Owners of private pools want the floor, walls and waterline cleaned without a cable in the water or a hose to the filter house. We make pool equipment, with our own toolroom, production and assembly lines, and need a cordless robotic pool cleaner to build ourselves. Motors, cells and electronics may be bought.

The user lowers it in, leaves it to work, lifts it out by one handle while it is still full of water, and empties the debris at the poolside without turning it over. Dealers replace worn parts with a cross-head screwdriver, leaving the electrics sealed. It lives in chlorinated or salted water at 5 to 35 °C, and dries in full sun. It must take the charger of our existing range.

| Item | Target or limit |
|---|---|
| Volume | 15,000 a year |
| Factory cost | 250 euros at most |
| Pool | up to 120 m², with walls and waterline |
| Depth and sealing | 2.5 m, IP68 |
| Run time | 2 h a charge at 95 W mean draw |
| Travel speed | at least 14 m/min |
| Pumped flow | at least 14 m³/h |
| Debris | at least 4 litres; hold grains over 200 µm |
| Dry mass | 10 kg at most |
| Size, handle folded | 520 long, 490 wide, 270 mm high at most |
| Lift, full of water | 170 N through the handle |
| Charger | 29.4 V, 2 A, for a 25.2 V lithium-ion pack; two-pin M12 × 1 socket |
| Battery safety | IEC 62133-2 |

## Design

**What two hours and a wall demand**

Two hours at 95 W take 190 Wh. The charger fixes seven cells in series, so three parallel strings of 3.5 Ah 18650 cells give 25.2 V × 10.5 Ah = 265 Wh.

At 2.5 m the water presses with 1000 × 9.81 × 2.5 = 24.5 kPa on every sealed wall. The lift puts 170 N on the handle, 85 N on each pivot.

On a wall, grip decides. I estimate that the robot weighs 5.1 N under water and that jet and suction press it on with 14 N. It then needs a friction coefficient of 5.1 / 14 = 0.36. The jet gives about 5 N of that force: 16 m³/h is 0.00444 m³/s, and leaves the duct at 1.1 m/s. The rest must come from suction under the floor.

**Where the water and the dirt go**

An upright propeller in the middle draws water through two floor inlets and throws it out at the top, so one pump both filters and presses the robot to the wall.

One basket above the electrics would fit: 4 litres over 290 × 210 mm stand only 66 mm high. But the duct would pass through its middle, and leaves would have to climb past the whole height of the electrics in narrow channels. I put two baskets beside the electrics, each directly over its own 130 × 20 mm inlet. They taper from about 276 × 33 mm inside at the floor to 288 × 70 mm at the rim, which gives about 4.5 litres together. They lift out upward under two lids. Woven 180 µm nylon mesh forms their windows, and a flap over each inlet keeps the dirt in when the pump stops.

Grains must not reach the pump past the mesh. Bare seams would let them through: 0.45 mm at the ends of each inlet, and 0.5 mm round the two towers that carry switch and socket. So a die-cut foam ring 6.5 mm high is glued round each inlet, and the basket squeezes it to 5.5 mm. A foam pad glued under the spine grips both towers, with holes cut 2 mm too small. Ledges on the spine run to its ends, and so close the 0.5 mm slits between the baskets' rims and the spine's four feet.

Vents from the spine to the pool would let grains in too. The air under the spine passes the ends of its ribs instead, and leaves through two slots 2.5 mm wide into the duct above the propeller. The grille's ears cover them from above. At 4 kPa they let at most 2.8 m/s × 22 mm² = 0.2 m³/h back to the pump.

**Rollers that carry, drive and scrub**

Separate wheels and brushes would need two sets of bearings. Four brush rollers of 95 mm do both jobs. They are divided in the middle, so the robot steers by a difference in speed between left and right.

Four motors, one to a roller, would save the two long belts but add two gear motors with their seals. The cost aim rules that out. One motor a side drives one roller, and a long belt joins it to the other.

The gear motor gives 1.5 N m at 110 rpm. A 16-tooth pulley drives 32 teeth, so the rollers turn at 55 rpm: 55 × π × 0.095 = 16.4 m/min. Each side has 3 N m, or 3 / 0.0475 = 63 N at the brush. With 14 N of pressing force even a friction coefficient of 1 asks only 0.33 N m a side. The surplus is for leaves wound into the brushes.

The short belt pulls with 1.5 / 0.0127 = 118 N, and I expect a gearbox of this size to take about half of that sideways. A plain plastic bush next to the pulley carries the shaft. A hub cut from 316 stainless hexagon bar, with a broached bore, takes the shaft's flats and passes the torque to the acetal pulley through its hexagon.

Neither belt has a tensioner. The centres are 0.4 mm long, which takes up bearing play: with 0.25 mm in each bearing and 0.1 mm at its bush or sleeve, two rollers come at most 0.35 mm closer. Collars on the side plate keep the short belt in its teeth. Roller bearings are polyethylene or acetal, run in water and need no seals. Their bushes and sleeves are a hand fit, and rollers and pulleys keep them in place.

**One dry box**

Motors inside the rollers would need cables and seals at each one. Instead, battery, three motors and control board share one box. The cells lie flat on its floor, which keeps the weight low. The pump motor hangs between the gear motors. Each gear motor is 110.5 mm long and the pump is 57 mm across, so with 1 mm on each side they fill the 280 mm between the drive faces. That chain sets the product's width.

Three shafts leave the box, each through two 8 × 16 × 7 lip seals with grease between. Switch and charging socket sit on two towers that rise from the box's cover, so their leads never enter the water. A relief valve is there to vent a failing cell, and a water probe stops the motors in air. Whether the valve's 6 mm bore passes the gas fast enough must be worked out from the pack maker's data.

The pump motor is rated at 0.22 N m, and I estimate 0.14 N m at 16 m³/h. Its heat leaves through a hard-anodised aluminium plate in the pumped water. The plate is turned from 6061 bar, because common die-casting alloys anodise poorly.

**Lifting it full of water**

The pull runs from two 16 mm hollow acetal pins through the pivot plates into ribs on the side plates, then through six screws a side into the chassis. With 85 N about 14 mm outside its bearing, a pin sees 1,190 N mm / 300 mm³ = 4 MPa. Foam floats raise the handle in the water.

**Plastics for sun and chlorine, and few tools**

At 15,000 a year nearly every plastic piece is injection moulded, with walls of mostly 2 to 3.5 mm, about 1° of draft on outer faces and 0.6° on ribs. Outer covers and handle, which stand in the sun, are ASA; the chassis and side plates are ABS. The dry box is flame-retardant PC-ABS because of the cells.

The body repeats itself after half a turn, so side plates, covers, inserts, end bands, latches, centre supports, pivot plates and baskets each need one tool for two places. The lids cannot do this, since knob and socket sit on one side only; they are a mirrored pair.

The brush is a soft TPE sleeve with an open seam, moulded between four radial jaws. Mesh is die-cut and moulded into the baskets. Inlet flaps are cut from a PVC extrusion.

**Bought parts**

I buy the gear motors, the pump motor with built-in driver, the battery pack with protection board, HTD 5M and T10 belts, seals, switch, socket, valve and probe.

**Building and opening it**

The box is closed and air-tested first, then set into the chassis. The side plates locate it by its seal housings, which fixes the belt centres; only then are its feet tightened. Rollers come in from below in pairs on a centre support. Pulleys, belts, shell, spine, baskets, lids, handle and side covers follow.

Belts lie behind a side cover with four screws. The impeller lifts out through the duct once the grille and the impeller's screw are out. For a new brush, both covers, the pulleys and the journals come off, and two screws under the floor free the pair of rollers. The roller bushes then slide out by hand, as the pulley sleeves do from the covers.

Each lid turns on two M3 cross-head screws, which hold in threads tapped in its inner lugs. They are reached from the sides with the handle folded.

**Check against the brief**

- Volume: not shown. Moulding suits it, but 4 × 15,000 = 60,000 brushes a year and the assembly line still need cycle times.
- Cost: not costed; parts, tools and assembly must be priced against the 250 euros before release. Two drive motors, shared tools, plain bearings and belts without tensioners serve it.
- Pool of 120 m²: to be tested. The brushes sweep 0.31 × 16.4 = 5 m²/min, about five times the floor in two hours, but grip on walls and at the waterline rests on estimates.
- Depth and IP68: to be tested on every box.
- Water and sun: open. Acetal and the polyurethane belts in chlorine, the anodised plate under stainless screws in salt water, and the pack's temperature in full sun all need tests.
- Run time: met with a new, fully charged pack in warm water, 3 × 3.5 × 25.2 / 95 = 2.79 h. The pack may lose 0.79 / 2.79 = 28% to cold and age; whether that is enough is to be tested at 5 °C with an aged pack. Cells of 2.6 Ah would give 2.07 h, a margin of 3%, and fall short once cold or ageing. Those of 3.5 Ah cost more and take over five hours to charge.
- Speed: met at 24 V, with 16.4 m/min. A nearly empty pack gives 21 V and about 16.4 × 21 / 24 = 14.4 m/min, only 3% over the limit, which slip and squeezed brushes may use up. This is to be measured; if it falls short, the gear motors need a lower reduction.
- Flow: to be tested; I expect 16 m³/h, of which 0.2 m³/h circulates through the air slots and up to a quarter may enter through seams instead of the inlets.
- Debris: volume met, about 4.5 litres. Grains: missed. The 180 µm mesh holds them, and foam and ledges close most of the wider gaps past it. But at each end of the spine a slit 45 mm long leads from the belt chamber to the pump: the side plate's tongue ends at a height of 211 mm and the spine's roof begins at 211.5 mm, which leaves 0.5 mm. Both tongues must rise by 0.5 mm there before release. The other seams round the pump's suction room are drawn 0.2 mm wide, which is 200 µm, but scatter of the mouldings can widen them, so they are to be tested. Whether all air leaves from under the spine is also to be tested.
- Mass: I estimate 9 kg, which is not shown until the robot is weighed.
- Size: met, 469 × 439 × 239 mm with the handle folded forward, its higher position.
- Lift: pins met, 4 MPa against about 60 MPa at acetal's yield; the whole path through plates and screws is to be tested.
- Charger: met, since 7 × 4.2 = 29.4 V and the two-pin M12 × 1 socket is rated at 4 A.
- IEC 62133-2: to be shown by the pack's certificate.
- Emptying from above: met, though only one lid opens fully at a time, with the handle swung away from it.
- Service: met for belts, brushes, impeller, roller bushes, pulley sleeves and lids, though brushes and bushes take long. Pressed bushes and sleeves and pinned lids would need more than a screwdriver, hence the hand fit and the lids' screws; the extra play of bushes and sleeves is to be tried with the belts. Missed for shaft seals, drive bushes and battery, which wear too: like the board, they can be changed only by opening the box, which must then be tested again. To keep the electrics sealed, dealers would have to exchange the whole tested box, which comes out with a cross-head screwdriver. Whether they should, or a workshop may open it, is a question to you, not yet answered.

Two further trade-offs remain. A worn belt cannot be tightened, only replaced. The latch springs and the pulley hubs are wrought 316, since 304 springs and sintered hubs may pit in chlorine; this makes the hubs dearer.

design.py (build123d, millimetres) builds the pieces and their assembly, and ends with product, the parts list, where each made piece names the folder of its shop programs. Its other words: bodies: what moves as one, the first standing still; joins: how the copies of a body hold; joints: a tree, each at 0 in the pose drawn; stops: copies that meet at the end of a range; couples: gears, screws, belts and cables; rolls: how it runs on the floor; springs: their two ends; cables: drawn only; order: each copy with the way it comes from, and how far; show: about six seconds of the product at work; along: threaded on before the wire is fixed; yearly: how many are made in a year; spec: the ratings, loads, sizes and flows of such a product; drives: what moves each axis. Part 1 of 3:

FILE: design.py
"""Cordless robotic pool cleaner: four brush rollers, two belt drives, a propeller pump and two filter baskets."""
import math
from functools import cache

from build123d import *


def mirrored(half):
    """Corners (a, b, radius) of a whole outline from those of its right half, counter-clockwise."""
    return [*half, *[(-c[0], *c[1:]) for c in reversed(half) if c[0]]]


def oblong(a0, a1, b0, b1, radius=0):
    return [(a0, b0, radius), (a1, b0, radius), (a1, b1, radius), (a0, b1, radius)]


def centred(length, width, radius=0, a=0, b=0):
    return oblong(a - length / 2, a + length / 2, b - width / 2, b + width / 2, radius)


def plan(half_width, apex, corner, radius, bow=1300):
    """The body from above: straight sides, bowed ends."""
    return [(half_width, -corner, radius), (half_width, corner, radius), (0, apex, bow), (-half_width, corner, radius), (-half_width, -corner, radius), (0, -apex, bow)]


def polar(radius, degrees):
    return radius * math.cos(math.radians(degrees)), radius * math.sin(math.radians(degrees))


def fourfold(a, b):
    return [(a, b), (-a, b), (-a, -b), (a, -b)]


# ---------------------------------------------------------------- general
BOTH = (1, -1)
WALL, DRAFT, EASE = 2.5, 1.0, 0.6  # EASE: the draft of ribs, bosses and bores
GAP, SNUG = 0.4, 0.2  # seams between covers, and round the pump's suction room
PLAY = 0.25  # on the diameter of bearings that run in water
PILOT, CLEAR, BOSS, WELL = 2.7, 3.9, 7.5, 8  # for 3.5 thread-forming screws
LONG, SHORT = 13, 9.5  # their two lengths

# ---------------------------------------------------------------- axes
TAKE_UP = 0.4  # the belts have no tensioner: their centres are this much long, for the bearings' play and a light pretension
ROLLER_Y, ROLLER_D = 160 + TAKE_UP / 2, 95
ROLLER_Z = ROLLER_D / 2
BELT_CENTRES = 164.5 + TAKE_UP  # of the 450 mm belt
DRIVE_Z = ROLLER_Z + math.sqrt(BELT_CENTRES ** 2 - ROLLER_Y ** 2)
PIVOT_Z, HANDLE_LEAN = 184, 50
HANDLE_FOLD = (91.8, 86.4)  # from upright, backward and forward, until its arms lie on the side covers
HINGE_Y, HINGE_Z, LID_SWING = 11, 220.5, 100
LATCH_TRAVEL, FLAP_SWING, KNOB_TURN = 4, 70, 90

# ---------------------------------------------------------------- chassis and side plates
FLOOR_Z, DECK_Z, CHASSIS_X = 14, 181, 163
RIM_Z, PLATE_X = DECK_Z - WALL, CHASSIS_X + WALL
CHASSIS = mirrored([(107.4, FLOOR_Z, 6), (108.5, 79, 50), (137, 94.2, 4), (138.6, 186)])
CHASSIS_MOUTH = mirrored([(90, 31, 8), (91, 86, 20), (119, 104, 4), (120.6, 190)])
END_FLANGE = 3.6  # at the floor; it thins upward with its draft
PLATE_SCREWS, PLATE_BOSS = [(s * y, z) for y, z in ((99, 26), (127, 108), (124, 150)) for s in BOTH], 8  # driven from outside, into bosses of that length
PLATE_DOWELS, DOWEL_D = [(s * 40, 24) for s in BOTH], 5
SHELL_SCREWS = fourfold(110, 145)
INLET, INLET_SIZE, CHIMNEY_Z = (-50, 78), (130, 20), 31
DRAIN, DRAIN_D, DRAIN_STEM = (85, 80), 44, 5
SUPPORT_FOOT, SUPPORT_SCREWS = mirrored([(0, 97), (14, 97.2, 3), (14, 113.8, 3), (0, 114)]), [(s * 9, 102) for s in BOTH]  # let into the floor, and screwed from below
TONGUE_Y = 55.8  # the plate's tongue closes the end of the spine
PLATE = mirrored([(112, FLOOR_Z, 6), (130, 17.5, 20), (ROLLER_Y + 30, 17.5, 29.9), (ROLLER_Y + 30, 77.5, 29.9), (138.5, 77.5, 8), (138.5, RIM_Z), (TONGUE_Y, RIM_Z), (TONGUE_Y - GAP, 213, 2), (22.5, 213), (22.5, 211)])
NOSE_RIB = [(99, 14.2), (112, 14.2), (130, 17.7), (157, 17.7), (157, 19.8), (130, 19.8), (112, 16.7), (99, 16.7)]
GUARD_R, GUARD_X, GUARD_ARC = 30, 179, (-100, 85)  # the collar round the short belt's pulley
OUTPUT_GUARD, OUTPUT_ARC = 14.6, 70  # inner radius and half angle of the collar that keeps the short belt in the motor pulley's teeth
TONGUE_SCREWS = [(s * 32, 196) for s in BOTH]
RIB_H, RIB_ROWS, TONGUE_RIB = 16, (108, 150, 169), (24, 209)  # the ribs that carry the handle's pull from the tongue to the plate's screws

# ---------------------------------------------------------------- upper shell, end bands and latches
SHELL_WALL, SCOOP_DEPTH, UPSTAND = 2.8, 1.2, 4.3
SHELL_LEVELS = [(92, plan(191, 175.5, 162.5, 42)), (122, plan(190.2, 171.5, 158, 45)), (150, plan(189.3, 168, 153.5, 49)), (DECK_Z, plan(188.4, 166, 150, 54)), (220, plan(187.3, 164.5, 148.5, 55))]
HEM_Z, SEAM_Y = 97, 112
LID_HEM = 183.5
SHELL_TOP = mirrored([(200, 60), (200, LID_HEM - GAP), (124, LID_HEM - GAP, 30), (88, 208, 40), (0, 217, 300)])  # the side walls rise beside the lids
ARCH = mirrored([(161, 80), (157, 98, 6), (142, 120, 24), (0, 124, 2000)])
SCOOP = mirrored([(82, 170, 16), (92, 225)])
BLANK = (37, 176, 22)
HATCH = centred(293, 263, 6.5)
BAND_WALL = 2.2
BAND_LEVELS = [(136, plan(189.6, 171.5, 156.5, 49)), (160, plan(189.6, 173.5, 157.5, 52)), (186, plan(189.6, 177.2, 160.2, 55))]
BAND_EDGE = mirrored([(0, 143, 3000), (154, 147.5, 55), (183, LID_HEM)])
BAND_LIP = [(179, 0.9), (183.5, 1.2), (187.5, 2.4), (191.2, 5.5)]  # height, set-back
BAND_ARM, BAND_ARM_T = (13.2, 8, 140), 2  # width, depth and inner end of the two channels that the shell's screws clamp under the deck
BEZEL, BEZEL_Y, BEZEL_BACK = mirrored([(21, 150, 2), (19, 176, 4)]), 171.6, 165
BUTTON, BUTTON_Z = centred(28, 17, 2.5, b=161.5), 161.5
BUTTON_FACE, BUTTON_BACK, BUTTON_EARS = 169.6, 151, 16
HOOK_Y, HOOK_Z, HOOK_W, HOOK_NOSE, HOOK_RAMP = 154.5, 174.2, 12, 3, 25  # low over the button's rails and steep, so that the lid pushes it aside
HOOK_TAPER = 15  # degrees on each side of its nose, which finds the lid's eye wherever the lid lies along its hinge
HOOK_TOP = HOOK_Z + 0.6 + (HOOK_NOSE + 0.3) / math.tan(math.radians(HOOK_RAMP))
SEAT_Y, RAIL_H = BUTTON_BACK - LATCH_TRAVEL, 8
EYE_W, EYE_FOOT = 20, 170.6  # on the lid
SPRING_D, SPRING_WIRE, SPRING_FREE, SPRING_COILS = 8, 0.6, 30, 7
SPRING_L = BUTTON_FACE - 2 - SEAT_Y

# ---------------------------------------------------------------- spine and lids
SPINE_Y, SPINE_Z = 52.5, 214
SPINE_SCREWS, SPINE_RIBS = fourfold(157, 62), (-143.3, -90, -52, 52, 143.3)
AIR_SLOT = (44, 2.5)  # outer radius and width; under the grille's ears, it lets the air from under the spine into the duct
DUCT_D, DUCT_Z = 72.5, 168
GRILLE_D, GRILLE_H, GRILLE_HUB, GRILLE_VANES, GRILLE_EAR = 78, 7, 22, 16, 49
GRILLE_TURN = -30  # its ears lie under the lids
KNOB_X, KNOB_D, KNOB_Z, KNOB_H, KNOB_RIBS = 83, 29, 216, 17, 24
KNURL, KNURL_L, SWITCH_PEG = [polar(3 - 0.3 * (k % 2), 10 * k) for k in range(36)], 6.5, 8.7  # 6 mm slit shaft with 18 teeth
SOCKET_X, PLUG_D, PLUG_H, PLUG_BORE = 116, 17, 18, 11.6
KNUCKLE, KNUCKLE_R, LUG_W, HINGE_SCREW = (146.5, 161.5), 4, 7, (3, 30)
LID_NOTCH, LID_STOP = 17, (2.6, 5.2)  # the back of the notch round a knuckle, and the rib that it meets
LID_PLAN = plan(187.5, 178, 161, 55)
LID_TOP, LID_CROWN, LID_ROUND, LID_EDGE, LID_BROW = 228, 950, 11, 14, 216.5
LID_FIELD = [(-200, LID_EDGE), (56, LID_EDGE, 2), (60, 28, 4), (128, 28, 4), (131, LID_EDGE, 2), (200, LID_EDGE), (200, 200), (-200, 200)]
LID_BAY = 86  # round the grille
LID_LIP, AIR_GAPS, AIR_GAP = 5, (-70, 70), (6, 3)  # the lip dips into the basket's collar; gaps in the crest of both let the air out
GRIP_NOTCH = mirrored([(141, 178), (128, 192, 10)])

# ---------------------------------------------------------------- side covers
COVER_X, COVER_BACK, COVER_ROUND = 219.5, 203.5, 3
COVER = mirrored([(66, 69, 12), (106, 19, 8), (150, 14, 60), (191.5, 23, 26), (191, 60, 34), (120, 159, 24), (86, 165, 20), (48, 139, 8)])
COVER_ROWS = (0, 45, 90, 135, 180)  # heights at which the crown's x is given, for each y
COVER_CROWN = {0: (213, 218.5, 218.8, 208, 189), 70: (212, 218.5, 218.6, 209, 191), 130: (208, 217, 215, 204, 186), 170: (204, 212.5, 207, 192, 172), 205: (196, 203, 195, 177, 155)}
BEVEL, BEVEL_ROUND = [(205.2, mirrored([(113, 0), (63, 62, 8)])), (COVER_X + 2, mirrored([(186, 0), (88, 104, 24)]))], 20  # round the insert
SKIRT_EDGE = [(140, -5), (COVER_BACK, -5), (COVER_BACK, 22), (178, 58, 60), (161, 90), (161, 96), (154, 99), (154, 101), (176, 120), (186, 146), (186, 200), (140, 200)]
COVER_SCREWS = [(s * y, z) for y, z in ((64, 109.5), (93, 55)) for s in BOTH]
INSERT = mirrored([(107.6, 17, 2), (66, 69, 12)])
INSERT_X, INSERT_CREASE, INSERT_HEEL = 208.5, 35, 205.5

# ---------------------------------------------------------------- handle: x across, y from the pivot to the tip, z to its front
HANDLE_WALL, HANDLE_ROUND, ARM_IN, ARM_X, ARM_R, ARM_END = 2.2, 7, 199, 214, 22, 6
HANDLE = mirrored([(0, 209, 600), (82, 207, 30), (105, 179, 14), (188, 168, 46), (ARM_IN + 1.5, -30), (ARM_X, -30), (ARM_X, 261), (106, 257, 6), (82, 238, 40), (0, 236, 600)])
HANDLE_SIDE = [(-60, -23.8), (168, -15, 130), (243, -43, 14), (266, -6), (266, 2), (186, 32, 190), (-60, 18.2)]
STRIP = [(ARM_END - ARM_R, -22.1, 21), *HANDLE_SIDE[1:3], (261, -14, 5), (261, 3.9, 5), HANDLE_SIDE[5], (ARM_END - ARM_R, 20.7, 21)]
STRIP_BEVEL, STRIP_SCREW, STRIP_SEAT = 4, 149, 200
HANDLE_SCREWS = [(s * x, y) for x, y in ((204.4, 60), (197, 200), (108, 222), (38, 222)) for s in BOTH]
FLOAT_X, FLOAT_Y = (114.5, 190.5), (184, 248)
FLOAT_LEDGE = 3  # the floats' ribs end this far below them, so that water passes between the grip and the arms
HANDLE_VENTS = (120, 146, 185)  # in its top, so that it floods and only the floats lift
PIVOT_PLATE_X = 187.3
PIVOT_PLATE = mirrored([(24, 167, 45), (52, 188, 60), (68, 209.6), (17, 214.8), (15, SPINE_Z)])
PIVOT_SCREW_Z, PIVOT_D, PIVOT_HEX, PIVOT_IN, PIVOT_TIP = 207.5, 16, 13, 175, ARM_X - HANDLE_WALL
PIVOT_FLANGE = (22, PIVOT_IN - 3.5)  # diameter and inner face
PIVOT_CONE = (25, 18, 194.5)  # on the arm, round the pin: diameters, and inner end

# ---------------------------------------------------------------- rollers: lengths from the middle of the robot
TUBE_D, TUBE, TUBE_FLANGE = 58, (2.5, 157.5), 66
GATE_FLAT = TUBE_D / 2 - 1  # on the roller's end: it keeps the gate's vestige off the brush
TUBE_MOUTH, TUBE_KEY = 54.2, [(27.8, -4), (30.2, -0.5), (30.2, 0.5), (27.8, 4)]
BRUSH, SLEEVE_D, FINS, FIN_T = (5, 160), 63, 24, (2.0, 1.2)
SLIT, SLIT_FIRST, SLIT_PITCH, SLIT_DEPTH = 1.2, 18, 25, 9
BRISTLE_D, BRISTLE_R = (2.2, 1.3), 46.5  # a row between each two fins, three to a slit
BRUSH_BORE, SEAM_GAP, SEAM_ANGLE = TUBE_D - 0.6, 0.8, -82.5
STUDS, STUD, STUD_HEAD, FINGER = 10, (2, 6), 0.8, 2.3  # on the tube; the fingers of the brush's two edges button over them in turn
RING, RING_T, RING_WALL = (106, 133), 2, 3  # the foam is stretched over the fins, which press a third into it
SUPPORT_T, SUPPORT_PIN = 3, (16, 28)
JOURNAL_D, JOURNAL_X, BUSH_D, BUSH_FLANGE, BUSH_X = 28, 180, 32, 38, (161, 178)
SPLINE_R, SPLINES, SPLINE_X, SPLINE_BORE = (9.6, 11.4), 6, 142, 14.5
BUSH_KEY = (4, 1.3, 2.3)  # width, height, length

# ---------------------------------------------------------------- belts: pitch, width, back, land, half a tooth
BELT_5M = (5, 9, 1.17, 0.57, [(0.58, 1.94), (1.07, 1.61), (1.44, 0.97), (1.8, 0)])  # HTD 5M
BELT_T10 = (10, 16, 1.0, 1.0, [(1.74, 2.5), (2.65, 0)])  # DIN 7721 T10
TEETH_OUTPUT, TEETH_STEP, TEETH_WHEEL, TEETH_SHORT, TEETH_LONG = 16, 32, 16, 90, 80
SHORT_BELT_X, LONG_BELT_X = 174.3, 191
PULLEY_X, PULLEY_FLANGE, OUTPUT_FLANGE = (168, 179.5, 182.5, 200), 55, 28.4  # inner face, flange, outer face
HUB_HEX, HUB_GRIP = 14, 7  # across the flats of the motor pulley's steel hub, and the length of its socket that has no draft
SLEEVE, STUB_D, STUB_FLAT, STUB_X = (15, 54, 2), 11, 4.8, 186  # journal, flange and its thickness; the cover's stub
END_FLOAT = 1.2  # between pulley and sleeve; with 1 at the centre support it takes the scatter of the roller's mouldings
SHOULDER_X = PULLEY_X[3] + END_FLOAT + SLEEVE[2]

# ---------------------------------------------------------------- sealed box and what it holds
BOX_Z, BOX_TOP, BOX_WALL = 19, 134, 3.5
BOX, BOX_FLANGE, FLANGE_T = centred(289.2, 91, 10), centred(308.4, 110, 12), 3.8
CORD, GROOVE, GROOVE_INSET = 3, (3.8, 2.3), 0.4
BOX_SCREWS = [(x, s * 51.2) for x in (-125, -75, -25, 25, 75, 125) for s in BOTH] + fourfold(150.3, 31)
BOX_FEET, BATTERY_SCREWS = fourfold(126, 27), fourfold(110, 14)
FOOT_HOLE = 4.6  # wide, since the side plates locate the box by its seal housings
MOTOR_X, MOUNT_T, MOTOR_PILOT, MOTOR_PCD = 140, 4, 22, 28  # face of a 36 mm planetary gear motor
COLLAR_D, COLLAR_H, COLLAR_PCD, EAR_T = 44, 9.5, 55, 4
SHAFT_D, SHAFT_FLAT, SEAL_D, SEAL_W, SEAL_Z = 8, 7, 16, 7, (-1.2, 5.8)  # lip seals 8 x 16 x 7, of the DIN 3760 A form
NOSE_D, NOSE_BORE, NOSE_Z = 14, 8.2, 23  # the seal housing's nose; its throat keeps grit from the lips
DRIVE_BUSH, DRIVE_BUSH_Z = (8.05, 10, 6), 15.8  # plain bush 8 x 10 x 6, of ISO 3547 sizes, with its bore as pressed in; it takes the short belt's pull off the gearbox
GEAR_D, GEAR_L, CAN_L, ENCODER_L, GEAR_SHAFT = 36, 39.5, 57, 14, (40, 12.5, 2)  # shaft: length, length of its flats, and how many
PUMP_D, PUMP_L, PUMP_SHAFT = 57, 64, (46, 18.5, 1)
PUMP_PLATE_D, PUMP_COLLAR_D, PUMP_PLATE_PCD, PUMP_PLATE_SCREWS = 84, 64, 76, 6  # the aluminium plate that takes the pump motor's heat to the water
PLATE_RING, PLATE_GROOVE, TAP_DEPTH = (62, 2), (2.7, 1.5), 7  # its O-ring, the groove in the cover, and its M3 threads
IMPELLER_D, IMPELLER_HUB, BLADES, BLADE_T, BLADE_Z = 70, (14, 18), 4, 2.2, 38
BLADE = [(4.5, 4, 3.5), (36, 14, 2.5)]  # radius, half chord and half rise at root and tip: about 16 m3/h against 4 kPa, for 0.14 N m
CELL_D, CELL_L, CELL_PITCH, PAD_T, BATTERY_EAR = 18.4, 65, 18.6, 2, 33  # 18650 cells
BATTERY_PAD = centred(190, 66, 4)
BOARD_X, BOARD, BOARD_T, BOARD_STAND = -86, (100, 72), 1.6, 10
BOARD_HOLES = fourfold(45, 31)
VALVE, PROBE, PORT_Z, LEAD_D = (58, -28), (58, 28), BOX_TOP + 2, 5  # M12 x 1.5, in a panel of 2
TOWERS, TOWER_WALL = [(KNOB_X, 29), (SOCKET_X, 23)], 3  # x and top diameter; they carry switch and socket, whose leads stay in the dry
PANEL_Z, WASHER_T = SPINE_Z - BOX_WALL, 1.2  # the underside of their tops; sealing washers are squeezed to 1
SWITCH_Z = PANEL_Z - 1
PLUGS = {"battery": (-29, 29), "charger": (-13, 29), "switch": (1, 29), "pump": (24, 29), "left": (-25, -30), "right": (3, -30), "probe": (27, -30), "lamp": (35.6, -30)}  # on the board

# ---------------------------------------------------------------- baskets
BASKET_Z, BASKET_WALL, MESH_T = 22, 2, 0.3
BASKET_FOOT, BASKET_HEAD = oblong(-140, 140, 59, 96.5, 6), oblong(-146, 146, 56.5, 131, 6)
BASKET_RIM, BASKET_TOP = oblong(-151, 151, SPINE_Y + 0.5, 136, 6), DECK_Z + WALL
BASKET_GAP = 0.1  # between its collar and the lid, which closes it and holds it down
BASKET_LEAD = 0.9  # the chamfer that guides the lid's lip into the collar
WINDOW_ROWS, WINDOW_W, MULLION = ((62, 113), (119, 170)), 47, 6
SIDE_MESH = oblong(-133.5, 133.5, 0, 118, 2)
SEAT_Z, FLAP_AXIS, FLAP_EYE, FLAP_SIZE, ROD_D, ROD_CLIP = 40, (66.5, 44), 4, (138, 26.5), 3, (9.7, 1.3)


# ---------------------------------------------------------------- drawing aids
ADD, CUT, KEEP = Mode.ADD, Mode.SUBTRACT, Mode.INTERSECT
PLAN, SIDE = Plane.XY, Plane.YZ  # sketches in (x, y) along z, and in (y, z) along x
FRONT = Plane.XZ  # sketches in (x, z) along -y
X, Y, Z = Vector(1, 0, 0), Vector(0, 1, 0), Vector(0, 0, 1)
HALF_TURN = Rot(0, 0, 180)
RIGHT_ROLLERS = [Location(Plane((0, s * ROLLER_Y, ROLLER_Z), x_dir=Y, z_dir=X)) for s in BOTH]  # rear and front: z along the roller, y up


def lean(height, draft=DRAFT):
    return abs(height) * math.tan(math.radians(draft))


def outline(corners, inset=0.0):
    """A wire of lines and arcs through counter-clockwise corners (a, b, radius), moved inward by inset."""
    spots, turns = [Vector(*c[:2]) for c in corners], []
    for k, corner in enumerate(corners):
        come, go = (spots[k] - spots[k - 1]).normalized(), (spots[(k + 1) % len(spots)] - spots[k]).normalized()
        angle = math.atan2(come.cross(go).Z, come.dot(go))
        spot = spots[k] + Z.cross(come + go) * (inset / (1 + come.dot(go)))
        radius = max(corner[2] - inset * math.copysign(1, angle), 0.2) if len(corner) > 2 and corner[2] else 0
        run = radius * math.tan(abs(angle) / 2)
        turns.append((spot - come * run, come, spot + go * run))
    edges = []
    for k, (start, way, end) in enumerate(turns):
        if (end - start).length > 1e-6:
            edges.append(Edge.make_tangent_arc(start, way, end))
        edges.append(Edge.make_line(end, turns[(k + 1) % len(turns)][0]))
    return Wire(edges)


def stack(levels, on=PLAN, smooth=False):
    """A loft through (height, corners, inset) levels."""
    return Solid.make_loft([on.offset(h) * outline(corners, inset) for h, corners, inset in levels], not smooth)


def prism(corners, start, end, draft=0.0, inset=0.0, on=PLAN):
    """An extrusion from start to end that narrows by its draft."""
    if draft:
        return stack([(start, corners, inset), (end, corners, inset + lean(end - start, draft))], on)
    return Solid.extrude(on.offset(start) * Face(outline(corners, inset)), on.z_dir * (end - start))


def post(at, way, d, length, draft=EASE):
    """A boss, or the pin that cores a hole: d across at its root, narrowing along way."""
    root = Plane(origin=at, z_dir=way)
    return Solid.make_cone(d / 2, d / 2 - lean(length, draft), length, root) if draft else Solid.make_cylinder(d / 2, length, root)


def block(x0, x1, y0, y1, z0, z1):
    return Solid.make_box(abs(x1 - x0), abs(y1 - y0), abs(z1 - z0), Plane((min(x0, x1), min(y0, y1), min(z0, z1))))


def turned(profile, on=PLAN):
    """A solid of revolution from (radius, height, corner radius) points."""
    return on * Solid.revolve(FRONT * Face(outline(profile)), 360, Axis.Z)


def twice(*shapes):
    """The shapes and their copies half a turn about the robot's upright axis."""
    return [*shapes, *[HALF_TURN * s for s in shapes]]


def mirror_y(shape):
    return shape.mirror(FRONT)


def around(count, *shapes, start=0.0):
    return [Rot(0, 0, start + k * 360 / count) * s for k in range(count) for s in shapes]


def pad(x0, x1, y0, y1, start, end, radius=0, on=PLAN):
    """A rib or lug that narrows from start to end."""
    return prism(oblong(min(x0, x1), max(x0, x1), min(y0, y1), max(y0, y1), radius), start, end, EASE, on=on)


def bore(at, way, d, depth):
    return post(at, way, d, depth, 0)


def pilot(at, way, depth):
    """The cored hole of a thread-forming screw."""
    return post(at, way, PILOT + 0.1, depth)


def lead_in(at, way, d, size=0.5):
    """The chamfer at the mouth of a hole."""
    return post(at, way, d + 2 * size, size + 0.2, 45)


def hexagon(flats):
    return [polar(flats / math.sqrt(3), 60 * k) for k in range(6)]


def fan(r0, r1, a0, a1, start, end, on=PLAN):
    """A sector of a ring, between two angles, that narrows from start to end."""
    def edge(inset):
        ends = [[polar(r, a) for a in (a0 + math.degrees(inset / r), (a0 + a1) / 2, a1 - math.degrees(inset / r))] for r in (r1 - inset, r0 + inset)]
        outer, inner = ends[0], ends[1][::-1]
        return Wire([Edge.make_three_point_arc(*outer), Edge.make_line(outer[2], inner[0]), Edge.make_three_point_arc(*inner), Edge.make_line(inner[2], outer[0])])
    return Solid.make_loft([on.offset(start) * edge(0), on.offset(end) * edge(lean(end - start, EASE))], True)


def swung(shape, y, z, degrees):
    """The shape turned about a line along x."""
    return shape.rotate(Axis((0, y, z), X), degrees)


def flatted(start, end, flats, draft=0.0, play=0.0):
    """The hole for the flatted end of a motor's shaft."""
    return post((0, 0, end), -Z, SHAFT_D + play, end - start, -draft) - around(flats, prism(oblong(SHAFT_FLAT - SHAFT_D / 2 + play / 2, 9, -9, 9), end, start - 1, draft))


# ---------------------------------------------------------------- outer bodies that the covers are cut from
@cache
def shell_body(inset=0.0):
    return stack([(z, corners, inset) for z, corners in SHELL_LEVELS], smooth=True)


@cache
def band_body(inset=0.0):
    return stack([(z, corners, inset) for z, corners in BAND_LEVELS], smooth=True)


def lid_field(inset=0.0):
    return prism(LID_FIELD, 165, 240, DRAFT, inset - lean(HINGE_Z - 165))


def lid_crown(inset):
    return bore((-200, 0, LID_TOP - LID_CROWN), X, 2 * (LID_CROWN - inset), 400)


@cache
def lid_body(inset=0.0):
    """The rear lid, solid: a crowned dome with a rounded edge, less the bays for grille and controls."""
    with BuildPart() as dome:
        add(prism(LID_PLAN, 170, 235, DRAFT, inset - lean(LID_HEM - 170)))
        add(lid_crown(inset), mode=KEEP)
        fillet(dome.faces().sort_by(Axis.Z)[-1].edges(), LID_ROUND - inset)
        add(lid_field(inset), mode=KEEP)
        add(post((0, 0, 240), -Z, LID_BAY + 2 * inset, 75, DRAFT), mode=CUT)
    return dome.part


def cover_blank(inset=0.0):
    return prism(COVER, 145 - inset, 225, DRAFT, inset - lean(55 + inset), SIDE)


@cache
def cover_body(inset=0.0):
    """The side cover, solid: its outline under the crown, less the bevel round the insert."""
    columns = sorted({s * y for y in COVER_CROWN for s in BOTH})
    ribs = [Edge.make_spline([(x - inset * 1.08, y, z) for x, z in zip(COVER_CROWN[abs(y)], COVER_ROWS)], parameters=list(COVER_ROWS)) for y in columns]
    blank, bevel = cover_blank(inset), Pos(-inset * 1.08, 0, 0) * stack([(x, corners, 0) for x, corners in BEVEL], SIDE)
    with BuildPart() as body:
        add(blank)
        add(Solid.extrude(Shell.make_loft([Wire([r]) for r in ribs]).face(), -X * 90), mode=KEEP)
        add(bevel, mode=CUT)
        for neighbour, radius in ((bevel, BEVEL_ROUND), (blank, COVER_ROUND)) * (not inset):
            crown = max(body.faces().filter_by(lambda f: f.center().X > 205), key=lambda f: f.area)
            fillet(crown.edges().filter_by(lambda e: neighbour.shell().distance_to(e @ 0.5) < 0.02), radius)
    return body.part


def cover_trim():
    """What is taken off the back of the side cover, for the body and the belts."""
    return [prism(SKIRT_EDGE, -220, 220, on=FRONT), prism(mirrored([(145, -8), (145, 30), (100, 85)]), 150, COVER_BACK, -8, on=SIDE)]


@cache
def handle_body(side, inset=0.0):
    """The front (1) or rear (-1) half of the handle, solid, reaching a little past the parting."""
    flank, face = outline(HANDLE, inset), SIDE * outline(HANDLE_SIDE, inset)

    def on_opening(edge):
        return all(face.distance_to((0, p.Y, p.Z)) < 0.01 and flank.distance_to((p.X, p.Y, 0)) < 1 and abs(p.X) < 205 and p.Y < 218 and (p.Y > 0 or abs(edge.tangent_at(0.5).Y) > 0.5) for p in (edge @ 0.2, edge @ 0.8))
    with BuildPart() as half:
        add(prism(HANDLE, -side * (2 + inset / 4), side * 50, DRAFT, inset - lean(2 + inset / 4)))
        add(prism(HANDLE_SIDE, -230, 230, inset=inset, on=SIDE), mode=KEEP)
        fillet(half.edges().filter_by(on_opening), HANDLE_ROUND - inset)
        add(block(-230, 230, -40, ARM_END, -40, 40) - bore((-231, ARM_END, 0), X, 2 * (ARM_R - inset), 462), mode=CUT)
    return half.part


def chassis_body(inset=0.0):
    return prism(CHASSIS, -CHASSIS_X, CHASSIS_X, inset=inset, on=SIDE)


def chassis_wall(z, inset=0.0):
    """Where the chassis's end wall stands at that height."""
    (y0, z0, *_), (y1, z1, *_) = CHASSIS[:2] if z < CHASSIS[1][1] else CHASSIS[2:4]
    return y0 + (y1 - y0) * (z - z0) / (z1 - z0) - inset


def flange_face(z):
    return CHASSIS_X - END_FLANGE + lean(z - FLOOR_Z, EASE)


def box_body(inset=0.0):
    return prism(BOX, BOX_TOP + inset, BOX_Z + inset, DRAFT, inset - lean(inset))


def basket_body(inset=0.0):
    """The basket's taper; inset is measured across it."""
    return stack([(BASKET_Z, BASKET_FOOT, inset), (BASKET_TOP, BASKET_HEAD, inset)]) & block(-200, 200, 0, 200, BASKET_Z + inset, 300)


def basket_wall(corner, axis, z):
    """A coordinate of one of the basket's outer corners at that height."""
    low, high = BASKET_FOOT[corner][axis], BASKET_HEAD[corner][axis]
    return low + (high - low) * (z - BASKET_Z) / (BASKET_TOP - BASKET_Z)


# ---------------------------------------------------------------- chassis
def chassis_cross_holes(side):
    """Holes that the side core of one end makes, for the plate's screws and dowels."""
    return [*[pilot((side * (CHASSIS_X + PLATE_BOSS), y, z), -X * side, LONG) for y, z in PLATE_SCREWS], *[bore((side * CHASSIS_X, y, z), -X * side, DOWEL_D + 0.2, 4.5) for y, z in PLATE_DOWELS]]


def foot_roof():
    """The top of a centre support's foot falls to both sides, with its draft."""
    return prism(mirrored([(20, 0), (20, FLOOR_Z + WALL - lean(20, EASE)), (0, FLOOR_Z + WALL)]), -90, -120, on=FRONT)


def support_pocket():
    """In the floor, for a centre support's foot and screws."""
    return [prism(SUPPORT_FOOT, FLOOR_Z - 1, FLOOR_Z + WALL + 1, DRAFT, -0.25) & foot_roof(), *[pilot((x, y, FLOOR_Z + WALL - 0.3), Z, SHORT - WALL + 1.1) for x, y in SUPPORT_SCREWS]]


def make_chassis():
    inlet, seat = centred(*INLET_SIZE, 5, *INLET), RIM_Z - BAND_ARM_T
    with BuildPart() as chassis:
        add(chassis_body())
        add(chassis_body(WALL) & prism(centred(2 * flange_face(200), 400), 200, FLOOR_Z, EASE), mode=CUT)
        add(prism(CHASSIS_MOUTH, -200, 200, on=SIDE), mode=CUT)
        split(bisect_by=PLAN.offset(RIM_Z), keep=Keep.BOTTOM)
        add(twice(prism(inlet, FLOOR_Z + 1, CHIMNEY_Z, DRAFT, -2), pad(-160, 160, 49, 51, FLOOR_Z + 1, 22)))  # chimneys; ribs beside the box
        add([post((x, y, FLOOR_Z + 1), Z, 13.6, BOX_Z - FLOOR_Z - 1, 3) for x, y in BOX_FEET])
        for x, y in SHELL_SCREWS:
            add([post((x, y, seat), -Z, BOSS, 12), pad(x - 1, x + 1, y, math.copysign(chassis_wall(RIM_Z, 1.5), y), seat, seat - 11)])
        add([post((s * (CHASSIS_X - 0.5), y, z), X * s, BOSS, PLATE_BOSS + 0.5) for s in BOTH for y, z in PLATE_SCREWS])
        add(twice(prism(SUPPORT_FOOT, FLOOR_Z + 1, FLOOR_Z + 2 * WALL, DRAFT, -2.5) & chassis_body(1), *[post((x, y, FLOOR_Z + WALL), Z, BOSS, SHORT) & chassis_body(1) for x, y in SUPPORT_SCREWS]))
        add(twice(*[pad(s * 1.45, s * 3.45, 105, 111.3, 84, 40) - chassis_body(1) for s in BOTH]))  # guides for the centre supports
        add([pilot((x, y, seat), -Z, 10) for x, y in SHELL_SCREWS], mode=CUT)
        add([hole for x, y in BOX_FEET for hole in (bore((x, y, FLOOR_Z), Z, WELL + 0.6, WALL), bore((x, y, FLOOR_Z), Z, FOOT_HOLE, 9))], mode=CUT)
        add(twice(prism(inlet, FLOOR_Z - 1, CHIMNEY_Z + 1, DRAFT), *support_pocket()), mode=CUT)
        add(twice(*[Pos(*DRAIN) * s for s in (bore((0, 0, FLOOR_Z), Z, DRAIN_STEM, 4), *around(4, fan(6, 17.5, 10, 80, FLOOR_Z - 1, FLOOR_Z + 4)))]), mode=CUT)
        add([hole for s in BOTH for hole in chassis_cross_holes(s)], mode=CUT)
    return chassis.part


def cover_foot_x(z):
    """The back of the cover's wells; the lower ones are deeper."""
    return COVER_BACK - WALL * (z < 80)


def cover_boss_x(z):
    """The lower bosses leave room for the insert's ears."""
    return cover_foot_x(z) - WALL * (z < 80)


def bush_key(play=0.0):
    """Keeps a roller's bush from turning in the side plate."""
    w, h, length = BUSH_KEY
    return block(-w / 2 - play, w / 2 + play, BUSH_D / 2 - 0.5, BUSH_D / 2 + h + play, CHASSIS_X, CHASSIS_X + length + play)


def make_side_plate():
    root, (low, middle, high), (tongue_y, tongue_z) = PLATE_X - 0.5, RIB_ROWS, TONGUE_RIB
    with BuildPart() as plate:
        add(prism(PLATE, CHASSIS_X, PLATE_X, on=SIDE))
        for s in BOTH:  # roller bosses, with their ribs and belt guards
            add(post((root, s * ROLLER_Y, ROLLER_Z), X, BUSH_D + 2 * WALL, BUSH_X[1] - root))
            add(Pos(0, s * ROLLER_Y, ROLLER_Z) * fan(GUARD_R - 2.4, GUARD_R - 0.6, *sorted(90 - s * (90 - a) for a in GUARD_ARC), root, GUARD_X, SIDE))
        add([place * rib for place in RIGHT_ROLLERS for rib in around(8, pad(BUSH_D / 2 + 1, GUARD_R - 1.5, -0.8, 0.8, root, PLATE_X + 1.2), start=22.5)])
        add(Pos(0, 0, DRIVE_Z) * fan(OUTPUT_GUARD - 0.1, OUTPUT_GUARD + 2.1, BELT_WAY - OUTPUT_ARC, BELT_WAY + OUTPUT_ARC, root, GUARD_X, SIDE))
        add(pad(-100, 100, FLOOR_Z + 0.1, FLOOR_Z + 2.8, root, 200, on=SIDE))  # floor of the belt chamber
        nose_rib = prism(NOSE_RIB, root, GUARD_X - 0.5, EASE, on=SIDE)
        add([nose_rib, mirror_y(nose_rib)])
        add([pad(-y, y, z - 0.9, z + 0.9, root, PLATE_X + RIB_H, on=SIDE) for y, z in ((122, low), (119, middle), (97.5, high))])
        add([pad(s * y - 0.9, s * y + 0.9, low, top, root, PLATE_X + RIB_H - 0.5, on=SIDE) for s in BOTH for y, top in ((tongue_y, tongue_z), (64, high), (96, high))])
        add([pad(y - 0.9, y + 0.9, FLOOR_Z + 1, low, root, PLATE_X + 2.5, on=SIDE) for y in (-64, -tongue_y, tongue_y, 64)])
        add([post((root, y, z), X, BOSS + 5, CHASSIS_X + PLATE_BOSS + WALL - root) for y, z in PLATE_SCREWS])  # cups over the chassis's bosses
        add([post((root, y, z), X, 11, cover_boss_x(z) - 11 - root) for y, z in COVER_SCREWS])
        add([post((cover_boss_x(z) - 12, y, z), X, BOSS + 0.3, 12) for y, z in COVER_SCREWS])
        add(post((root, 0, DRIVE_Z), X, NOSE_D + 2 * WALL, 2))
        add([post((CHASSIS_X + 0.5, y, z), -X, DOWEL_D, 4.5, 2) for y, z in PLATE_DOWELS])
        add(post((CHASSIS_X + 0.5, 0, PIVOT_SCREW_Z), -X, BOSS - 0.5, 9))
        add([hole for y, z in PLATE_SCREWS for hole in (post((CHASSIS_X, y, z), X, BOSS + 0.6, PLATE_BOSS), bore((CHASSIS_X, y, z), X, CLEAR, PLATE_BOSS + WALL))], mode=CUT)
        add([post((CHASSIS_X, y, z), X, 6.4, cover_boss_x(z) - 14 - CHASSIS_X) for y, z in COVER_SCREWS], mode=CUT)
        add([pilot((cover_boss_x(z), y, z), -X, 12) for y, z in COVER_SCREWS], mode=CUT)
        add([place * hole for place in RIGHT_ROLLERS for hole in (post((0, 0, CHASSIS_X), Z, BUSH_D, 20), bush_key(0.1))], mode=CUT)
        add([bore((CHASSIS_X, 0, DRIVE_Z), X, NOSE_D + 0.3, 6), lead_in((CHASSIS_X, 0, DRIVE_Z), X, NOSE_D + 0.3, 0.8)], mode=CUT)
        add([pilot((PLATE_X, 0, PIVOT_SCREW_Z), -X, 13), *[bore((CHASSIS_X, y, z), X, CLEAR, 4) for y, z in TONGUE_SCREWS]], mode=CUT)
    return plate.part


def make_centre_support():
    """Unscrewed from below, it comes away with both of its rollers once their journals are drawn."""
    d, length = SUPPORT_PIN
    with BuildPart() as support:
        add(prism([(100, FLOOR_Z + 0.3), (116, FLOOR_Z + 0.3), (176, 31, 14), (176, 64, 14), (104, 74)], -SUPPORT_T / 2, SUPPORT_T / 2, on=SIDE))
        add([post((0, ROLLER_Y, ROLLER_Z), X * s, d, length + SUPPORT_T / 2) for s in BOTH])
        chamfer(support.edges().filter_by(lambda e: abs(e.center().X) > length), 0.8)
        add([post((s * (length + SUPPORT_T / 2), ROLLER_Y, ROLLER_Z), -X * s, d - 2 * WALL, length) for s in BOTH], mode=CUT)
        add(chassis_body(-0.1), mode=CUT)
        add(prism(SUPPORT_FOOT, FLOOR_Z, FLOOR_Z + WALL + 1) & foot_roof())
        add([bore((x, y, FLOOR_Z), Z, CLEAR, WALL) for x, y in SUPPORT_SCREWS], mode=CUT)
    return support.part


def make_inlet_seal():
    """Foam round the chassis's inlet, 1 higher than its room under the basket."""
    inlet = centred(*INLET_SIZE, 5, *INLET)
    with BuildPart() as seal:
        add(prism(inlet, FLOOR_Z + WALL - 1, BASKET_Z, inset=-6))
        add(prism(inlet, FLOOR_Z, BASKET_Z + 1, inset=-2.1), mode=CUT)
    return seal.part


def make_drain_flap():
    """An umbrella flap: suction holds it shut under the floor."""
    r = DRAIN_STEM / 2
    with BuildPart() as flap:
        with BuildSketch(FRONT):
            Polygon((0, -2), (6, -2), (DRAIN_D / 2, -1), (DRAIN_D / 2, 0), (r, 0), (r, WALL), (r + 0.7, WALL), (r + 0.7, WALL + 0.6), (1.2, 6.5), (0, 6.5), align=None)
        revolve(axis=Axis.Z)
    return flap.part


# ---------------------------------------------------------------- upper shell, bands and latches
def shell_hem(more=0.0):
    """What is cut from the foot of the shell: for the side covers, the brushes and the floor."""
    return [*twice(cover_blank(-GAP - more)), prism(ARCH, -200, 200, inset=-more, on=FRONT), block(-230, 230, -230, 230, 0, HEM_Z + more)]


def pivot_notch(more=0.0):
    return prism([*PIVOT_PLATE[:2], (78, 223.7), (-78, 223.7), *PIVOT_PLATE[-2:]], CHASSIS_X - GAP - more, 200, inset=-GAP - more, on=SIDE)


def latch_window():
    """The shell's opening for a button, its hook and the lid's eye."""
    w, low, high = BUTTON_EARS + 0.6, BUTTON[0][1] - 0.1, BUTTON[2][1] + 0.1
    return mirrored([(w, low), (w, high), (EYE_W / 2 + 1, high), (EYE_W / 2 + 1, 190)])


def rail_slots():
    """Through the spring's seat, for the button's rails."""
    return [prism(centred(WALL + 0.5, RAIL_H + 0.4, 0, s * (BUTTON_EARS - WALL / 2), BUTTON_Z), WALL + 0.5 - SEAT_Y, -SEAT_Y - 1, on=FRONT) for s in BOTH]


def arm_windows():
    """Under the deck, for an end band's arms."""
    width, depth, _ = BAND_ARM
    return [prism(oblong(x - width / 2 - 0.2, x + width / 2 + 0.2, RIM_Z - depth, RIM_Z), -151, -220, on=FRONT) for x, y in SHELL_SCREWS if y > 0]


def make_upper_shell():
    deck = SHELL_LEVELS[3][1]
    with BuildPart() as shell:
        add(shell_body())
        add(prism(SHELL_TOP, -200, 200, on=SIDE), mode=KEEP)
        add(shell_body(SHELL_WALL) & block(-200, 200, -200, 200, 0, RIM_Z), mode=CUT)
        add(stack([(DECK_Z, deck, UPSTAND), (222, deck, UPSTAND - 0.7)]), mode=CUT)
        add(shell_hem(), mode=CUT)
        scoop = prism(SCOOP, 180, 200, on=SIDE) + bore((180, -BLANK[0], BLANK[1]), X, BLANK[2], 20)
        seams = [pad(184, 195, s * SEAM_Y - 0.4, s * SEAM_Y + 0.4, 215, 150) - shell_body(0.4) for s in BOTH]
        add(twice(mirror_y(scoop) - shell_body(SCOOP_DEPTH), *seams), mode=CUT)
        add(twice(pivot_notch()), mode=CUT)
        add([prism(opening, RIM_Z - 1, DECK_Z + 1) for opening in (HATCH, centred(2 * (PLATE_X + GAP), 2 * (TONGUE_Y + SNUG)))], mode=CUT)  # the baskets and the box's cover lift out
        add(twice(prism(latch_window(), -SEAT_Y, -175, on=FRONT)), mode=CUT)
        add(twice(pad(-20, 20, SEAT_Y - WALL, SEAT_Y, RIM_Z + 1, BUTTON[0][1] - 1), post((0, SEAT_Y - 1, BUTTON_Z), Y, 5, 5, 3)))  # spring seats
        add(twice(*rail_slots()), mode=CUT)
        add([post((x, y, RIM_Z + 1), -Z, BOSS, 11) for x, y in SPINE_SCREWS])
        add([pilot((x, y, DECK_Z), -Z, 11.5) for x, y in SPINE_SCREWS], mode=CUT)
        add([bore((x, y, DECK_Z), -Z, CLEAR, 4) for x, y in SHELL_SCREWS], mode=CUT)
        add(twice(*arm_windows()), mode=CUT)
    return shell.part


def band_lip(inset=0.0):
    return stack([(z, BAND_LEVELS[-1][1], back + inset) for z, back in BAND_LIP], smooth=True)


def band_field(inset=0.0):
    """The band seen from its end of the robot, with draft."""
    return prism(BAND_EDGE, -100, -180, EASE, inset - lean(28, EASE), FRONT)


def band_arm(x):
    """A channel that reaches from the band under the deck, and straddles the chassis's boss."""
    (width, depth, end), root = BAND_ARM, 170
    half, taper, web = width / 2, lean(root - end, EASE), RIM_Z - BAND_ARM_T
    outside = stack([(-root, oblong(x - half, x + half, RIM_Z - depth, RIM_Z), 0), (-end, oblong(x - half + taper, x + half - taper, web - 1.5, RIM_Z), 0)], FRONT)
    seat = lean(SHELL_SCREWS[0][1] + BOSS / 2 - end, EASE)  # the web has its full thickness over the boss's outer edge
    inside = stack([(-root, oblong(x - half + 1.8, x + half - 1.8, 160, web + seat - taper), 0), (-end, oblong(x - half + 1.8 - taper, x + half - 1.8 + taper, 160, web + seat), 0)], FRONT)
    return (outside - inside) & band_body(1)


def make_end_band():
    with BuildPart() as band:
        add(band_body())
        add(band_field(), mode=KEEP)
        add(band_body(BAND_WALL) & prism(oblong(-200, 200, 120, LID_HEM - BAND_WALL), -95, -180, EASE, -lean(33, EASE), FRONT), mode=CUT)
        add(shell_body(-0.1), mode=CUT)
        add(band_lip() & prism(GRIP_NOTCH, -162, -180, inset=0.6, on=FRONT) & block(-150, 150, 150, 180, LID_HEM - 2, 200))
        add(band_lip(BAND_WALL) & prism(GRIP_NOTCH, -150, -180, inset=0.3, on=FRONT), mode=CUT)
        add(stack([(-BEZEL_BACK - 2.2, BEZEL, 0), (-BEZEL_Y + 2, BEZEL, 0.1), (-BEZEL_Y, BEZEL, 2.2)], FRONT))
        add(prism(BUTTON, -BEZEL_BACK - 3, -BEZEL_BACK, inset=-3.2, on=FRONT))
        add(stack([(-BEZEL_BACK + 1, BUTTON, 0), (-BEZEL_BACK - 3, BUTTON, 0), (-BEZEL_Y - 0.5, BUTTON, -1.6)], FRONT), mode=CUT)
        add([band_arm(x) for x, y in SHELL_SCREWS if y > 0])
        add([bore((x, y, RIM_Z), -Z, CLEAR, BAND_ARM_T) for x, y in SHELL_SCREWS if y > 0], mode=CUT)
    return band.part


def make_latch_button():
    top = BUTTON[2][1] - 1
    with BuildPart() as button:
        add(prism(BUTTON, -BUTTON_BACK, -BUTTON_FACE, EASE, 0.15, FRONT))
        add(prism(centred(22, 2.4, 1, b=BUTTON_Z + 4), -BUTTON_FACE + 0.5, -BUTTON_FACE - 1, 10, on=FRONT))  # finger ridge
        add(prism(centred(2 * BUTTON_EARS, RAIL_H, b=BUTTON_Z), -BUTTON_BACK, -BEZEL_BACK, EASE, on=FRONT))  # ears behind the bezel
        add([prism(centred(WALL, RAIL_H, 0, s * (BUTTON_EARS - WALL / 2), BUTTON_Z), -BUTTON_BACK, 4 - SEAT_Y, EASE, on=FRONT) for s in BOTH])  # rails against cocking
        add(prism([(HOOK_Y - 3.5, top), (HOOK_Y, top), (HOOK_Y, HOOK_Z), (HOOK_Y + HOOK_NOSE, HOOK_Z + 0.05), (HOOK_Y + HOOK_NOSE, HOOK_Z + 0.6), (HOOK_Y - 0.3, HOOK_TOP), (HOOK_Y - 3.5, HOOK_TOP)], -HOOK_W / 2, HOOK_W / 2, on=SIDE)
            & pad(-HOOK_W / 2, HOOK_W / 2, BUTTON_Z, 200, -BUTTON_BACK, -BUTTON_FACE, on=FRONT)
            & prism(oblong(-HOOK_W / 2, HOOK_W / 2, BUTTON_Z, 200), -SEAT_Y, -BEZEL_BACK, HOOK_TAPER, -lean(HOOK_Y - SEAT_Y, HOOK_TAPER), FRONT))  # the hook
        add(prism(BUTTON, -BUTTON_BACK + 1, -BUTTON_FACE + 2, EASE, 2.1, FRONT), mode=CUT)
        add(post((0, BUTTON_FACE - 1.5, BUTTON_Z), -Y, 4, 4, 3))
        add([prism(centred(1.4, 14.5, 0, s * (HOOK_W / 2 - 0.4), BUTTON_Z), 1.5 - BUTTON_FACE, -BUTTON_BACK, EASE, on=FRONT) for s in BOTH])  # ribs under the hook
    return button.part


def make_latch_spring():
    with BuildPart() as spring:
        with BuildSketch():
            Circle(SPRING_D / 2)
            Circle(SPRING_D / 2 - SPRING_WIRE, mode=CUT)
        extrude(amount=SPRING_L)
    return spring.part


# ---------------------------------------------------------------- spine, grille, controls and lids
def make_spine():
    end, under, (ear_x, ear_y) = CHASSIS_X - SNUG, SPINE_Z - WALL, polar(GRILLE_EAR, 90 + GRILLE_TURN)
    section = mirrored([(SPINE_Y + lean(20), DECK_Z - 20), (SPINE_Y - lean(SPINE_Z - DECK_Z), SPINE_Z, 3)])
    open_lid = swung(block(-200, 200, LID_NOTCH, 60, 200, 240), HINGE_Y, HINGE_Z, LID_SWING)
    with BuildPart() as spine:
        add(prism(section, -end, end, on=SIDE))
        add(prism(section, -200, 200, inset=WALL, on=SIDE), mode=CUT)
        split(bisect_by=PLAN.offset(DECK_Z), keep=Keep.TOP)
        add([pad(x - 0.9, x + 0.9, -SPINE_Y + 6.5, SPINE_Y - 6.5, under + 1, under - 10) for x in SPINE_RIBS])  # air passes their ends
        add(post((0, 0, under + 1), -Z, DUCT_D + 2 * WALL + 0.8, under + 1 - DUCT_Z))
        add([prism(oblong(*sorted((sx * (BASKET_RIM[1][0] + 0.5), sx * end)), *sorted((sy * (SPINE_Y - 1), sy * (SPINE_SCREWS[0][1] + 7.5)))), DECK_Z, DECK_Z + WALL) for sx, sy in fourfold(1, 1)])  # feet
        add(twice(prism(oblong(-end, end, SPINE_Y - WALL + 0.2, TONGUE_Y), RIM_Z, DECK_Z)))  # ledges, level with the deck, under the baskets' rims and the slits at their ends
        add(twice(post((ear_x, ear_y, under + 1), -Z, BOSS - 0.5, 8), pad(ear_x - 0.9, ear_x + 0.9, ear_y, SPINE_Y - 1.5, under + 1, under - 6.5)))
        for sx, sy in fourfold(1, 1):  # hinge knuckles, cored from below
            x0, x1 = (sx * x for x in KNUCKLE)
            add(prism([(sy * HINGE_Y + y, z, r) for y, z, r in mirrored([(KNUCKLE_R + 0.2, under + 1, 0), (KNUCKLE_R, HINGE_Z + KNUCKLE_R, KNUCKLE_R - 0.2)])], x0, x1, on=SIDE))
            add(pad(x0 + 2 * sx, x1 - 2 * sx, sy * HINGE_Y - 1.9, sy * HINGE_Y + 1.9, under, HINGE_Z - KNUCKLE_R), mode=CUT)
            add(bore((x1, sy * HINGE_Y, HINGE_Z), -X * sx, HINGE_SCREW[0] + 0.2, KNUCKLE[1] - KNUCKLE[0]), mode=CUT)
        add(twice(*[pad(s * KNUCKLE[0], s * KNUCKLE[1], *LID_STOP, under + 1, HINGE_Z + 7) - open_lid for s in BOTH]))  # the lids' stops
        add(post((0, 0, SPINE_Z), -Z, DUCT_D + 0.9, 52), mode=CUT)
        add([bore((x, y, DECK_Z), Z, CLEAR, WALL) for x, y in SPINE_SCREWS], mode=CUT)
        add(twice(Rot(0, 0, 90 + GRILLE_TURN) * block(DUCT_D / 2 - 2, AIR_SLOT[0], -AIR_SLOT[1] / 2, AIR_SLOT[1] / 2, under - 2, SPINE_Z + 1)), mode=CUT)
        add(twice(pilot((ear_x, ear_y, SPINE_Z), -Z, 11)), mode=CUT)
        add([bore((x, 0, SPINE_Z), -Z, d + 1, WALL) for x, d in TOWERS], mode=CUT)
    return spine.part

def make_tower_seal():
    """Foam under the spine's roof, drawn as it sits round both towers; its holes are cut 2 smaller."""
    under = SPINE_Z - WALL
    with BuildPart() as seal:
        add(prism(oblong(62, 133, -20, 20, 4), under - 4, under))
        add([tower(x, d) for x, d in TOWERS], mode=CUT)
    return seal.part


def make_outlet_grille():
    r, hub = GRILLE_D / 2, GRILLE_HUB / 2
    with BuildPart() as grille:
        with BuildSketch(PLAN.offset(GRILLE_H - 3)):
            with PolarLocations(0, GRILLE_VANES):
                SlotArc(Edge.make_three_point_arc(polar(hub - 1, 0), polar(25, 12), polar(r - 1.4, 30)), 1.5)
            Circle(hub)
            add(Face(Wire.make_circle(26.7), [Wire.make_circle(25.3)]))
        extrude(amount=3)
        add(post((0, 0, 0), Z, GRILLE_D, GRILLE_H, DRAFT) - post((0, 0, 0), Z, GRILLE_D - 4.6, GRILLE_H, DRAFT))
        add([prism(oblong(-4.5, 4.5, *sorted((s * (r - 1.5), s * (GRILLE_EAR + 4.5))), 1.5), 0, 2) for s in BOTH])
        with Locations(*[(0, s * GRILLE_EAR, 2) for s in BOTH]):
            Hole(CLEAR / 2)
        add(post((0, 0, GRILLE_H), -Z, 8, 1, 20), mode=CUT)
    return grille.part


def make_switch_knob():
    r = KNOB_D / 2
    with BuildPart() as knob:
        add(turned([(0, 0), (r - 0.7, 0), (r - 1, KNOB_H - 1.5, 3.5), (0, KNOB_H - 1)]))
        add(around(KNOB_RIBS, pad(r - 1.5, r, -0.8, 0.8, 0, KNOB_H - 5, 0.5)))
        add(pad(-9, 9, -1.2, 1.2, KNOB_H - 2, KNOB_H, 1))  # the pointer
        add(turned([(0, -1), (r - 2.8, -1), (r - 3.1, KNOB_H - 3.6, 1.5), (0, KNOB_H - 3.2)]), mode=CUT)
        add(post((0, 0, KNOB_H - 3), -Z, 10, KNURL_L + 0.5))
        add(prism(KNURL, KNOB_H - 3.5 - KNURL_L, KNOB_H - 3.5, EASE, -0.025), mode=CUT)  # the slit shaft springs into its teeth
    return knob.part


def plug_bore():
    """Grips the M12 socket's barrel, and seals on it with a bead."""
    r = PLUG_BORE / 2
    return turned([(0, 0), (r + 0.4, 0), (r, 0.8), (r, 3), (r - 0.4, 4, 0.8), (r, 5), (r, 7), (0, 7)])


def make_charging_plug():
    r = PLUG_D / 2
    with BuildPart() as plug:
        add(turned([(0, 0), (r, 0), (r, 3, 1), (r - 1, 9.5, 2.5), (0, 10)]))
        add(prism(mirrored([(6.5, 7), (5, PLUG_H - 1, 4.2)]), -1.8, 1.8, on=FRONT))  # the pull eye
        add([bore((0, 3, 13), -Y, 3.4, 6), plug_bore()], mode=CUT)
    return plug.part


def lid_hem(more=0.0):
    return [prism(SHELL_TOP, -200, 200, inset=-GAP - more, on=SIDE), block(-184, 184, -10, TONGUE_Y + 0.7, 180, LID_BROW + more), prism(GRIP_NOTCH, -163, -200, inset=-more, on=FRONT)]


def lid_lugs():
    return [(s * a, s * b) for s in BOTH for a, b in ((KNUCKLE[0] - 0.5 - LUG_W, KNUCKLE[0] - 0.5), (KNUCKLE[1] + 0.5, KNUCKLE[1] + 0.5 + LUG_W))]


def latch_eye(reach):
    return block(-HOOK_W / 2 - 0.5, HOOK_W / 2 + 0.5, HOOK_Y - 1, HOOK_Y + reach, HOOK_Z - 0.2, HOOK_TOP + 0.6)


@cache
def make_rear_lid():
    with BuildPart() as lid:
        add(lid_body())
        add(lid_body(WALL), mode=CUT)
        lip = prism(BASKET_HEAD, LID_TOP, 205, EASE, BASKET_WALL + 0.05) - prism(BASKET_HEAD, LID_TOP, 205, -EASE, BASKET_WALL + 1.85) - lid_crown(WALL + LID_LIP)
        add((lip - [pad(x - AIR_GAP[0] / 2, x + AIR_GAP[0] / 2, 50, 70, 210, 230) for x in AIR_GAPS]) & lid_crown(WALL / 2))
        ribs = [pad(x - 0.8, x + 0.8, 64, 125, 230, 211) for x in (-100, -35, 35, 100)]  # inside the lip
        ribs += [pad(s * 8.5 - 0.8, s * 8.5 + 0.8, HOOK_Y + 1, 180, 220, 195) for s in BOTH]  # stay the latch's eye
        ribs += [pad((a + b) / 2 - 0.8, (a + b) / 2 + 0.8, LID_EDGE + 1, 54 if abs(a) < KNUCKLE[1] else 110, 230, LID_BROW) for a, b in lid_lugs()]  # behind the lugs
        add([rib & lid_body(WALL / 2) for rib in ribs])
        add(lid_hem(), mode=CUT)
        add(pad(-EYE_W / 2, EYE_W / 2, HOOK_Y - 0.2, HOOK_Y + HOOK_NOSE, 220, EYE_FOOT) & lid_body(WALL / 2))  # the latch's eye
        add(latch_eye(5), mode=CUT)
        add([block(s * (KNUCKLE[0] - 0.5), s * (KNUCKLE[1] + 0.5), 0, LID_NOTCH, 200, 240) for s in BOTH], mode=CUT)
        lug = [(HINGE_Y - KNUCKLE_R, HINGE_Z - KNUCKLE_R, KNUCKLE_R - 0.1), (LID_EDGE + 1, HINGE_Z - KNUCKLE_R), (LID_EDGE + 1, HINGE_Z + KNUCKLE_R), (HINGE_Y - KNUCKLE_R, HINGE_Z + KNUCKLE_R, KNUCKLE_R - 0.1)]
        add([prism(lug, a, b, on=SIDE) for a, b in lid_lugs()])
        add([bore((a, HINGE_Y, HINGE_Z), X * (b - a) / LUG_W, HINGE_SCREW[0] + 0.2 * (abs(a) > KNUCKLE[1]), LUG_W) for a, b in lid_lugs()], mode=CUT)  # the inner lugs are tapped
    return lid.part


def make_front_lid():
    with BuildPart() as lid:
        add(mirror_y(make_rear_lid()))
    return lid.part


# ---------------------------------------------------------------- side covers
def stub(inset=0.0):
    """The side cover's stub for a pulley sleeve, which its flat keeps from turning."""
    return post((0, 0, SHOULDER_X), -Z, STUB_D - 2 * inset, SHOULDER_X - STUB_X) - prism(oblong(-9, 9, STUB_FLAT - inset, 9), SHOULDER_X, STUB_X - 1, -EASE)


def make_side_cover():
    with BuildPart() as cover:
        add(cover_body())
        add(cover_body(WALL), mode=CUT)
        add(cover_trim(), mode=CUT)
        inside = cover_body(WALL / 2)
        add([post((COVER_X, y, z), -X, WELL + 5, COVER_X - cover_foot_x(z)) & inside for y, z in COVER_SCREWS])
        (y, z), socket = COVER_SCREWS[0], BOSS + 0.2  # a round socket and a slot, on the upper wells, locate the cover on the plate's bosses
        add(post((COVER_BACK, y, z), -X, WELL + 3.6, 2.5) - post((COVER_BACK, y, z), -X, socket, 2.5, -3))
        add(post((COVER_BACK, -y, z), -X, WELL + 3.6, 2.5) - prism(centred(socket + 1.2, socket, socket / 2 - 0.2, -y, z), COVER_BACK, COVER_BACK - 2.5, -3, on=SIDE))
        add([post((COVER_X, s * ROLLER_Y, ROLLER_Z), -X, STUB_D + 3, COVER_X - SHOULDER_X) & inside for s in BOTH])
        add([place * stub() for place in RIGHT_ROLLERS])
        add([post((STUB_X, s * ROLLER_Y, ROLLER_Z), X, STUB_D - 4.4, 25) for s in BOTH], mode=CUT)
        add([hole for y, z in COVER_SCREWS for hole in (post((COVER_X + 1, y, z), -X, WELL + 1, COVER_X + 1 - cover_foot_x(z) - WALL), bore((cover_foot_x(z), y, z), X, CLEAR, 4))], mode=CUT)
    return cover.part


def insert_body(inset=0.0):
    back = COVER_BACK - WALL
    facets = [(back - 2, 12), (INSERT_HEEL, 12), (INSERT_X, INSERT_CREASE, 3), (INSERT_X, 90), (back - 2, 90)]
    return prism(INSERT, back - inset, 212, DRAFT, inset + GAP / 2, SIDE) & Pos(-inset, 0, 0) * prism(facets, -130, 130, on=FRONT)
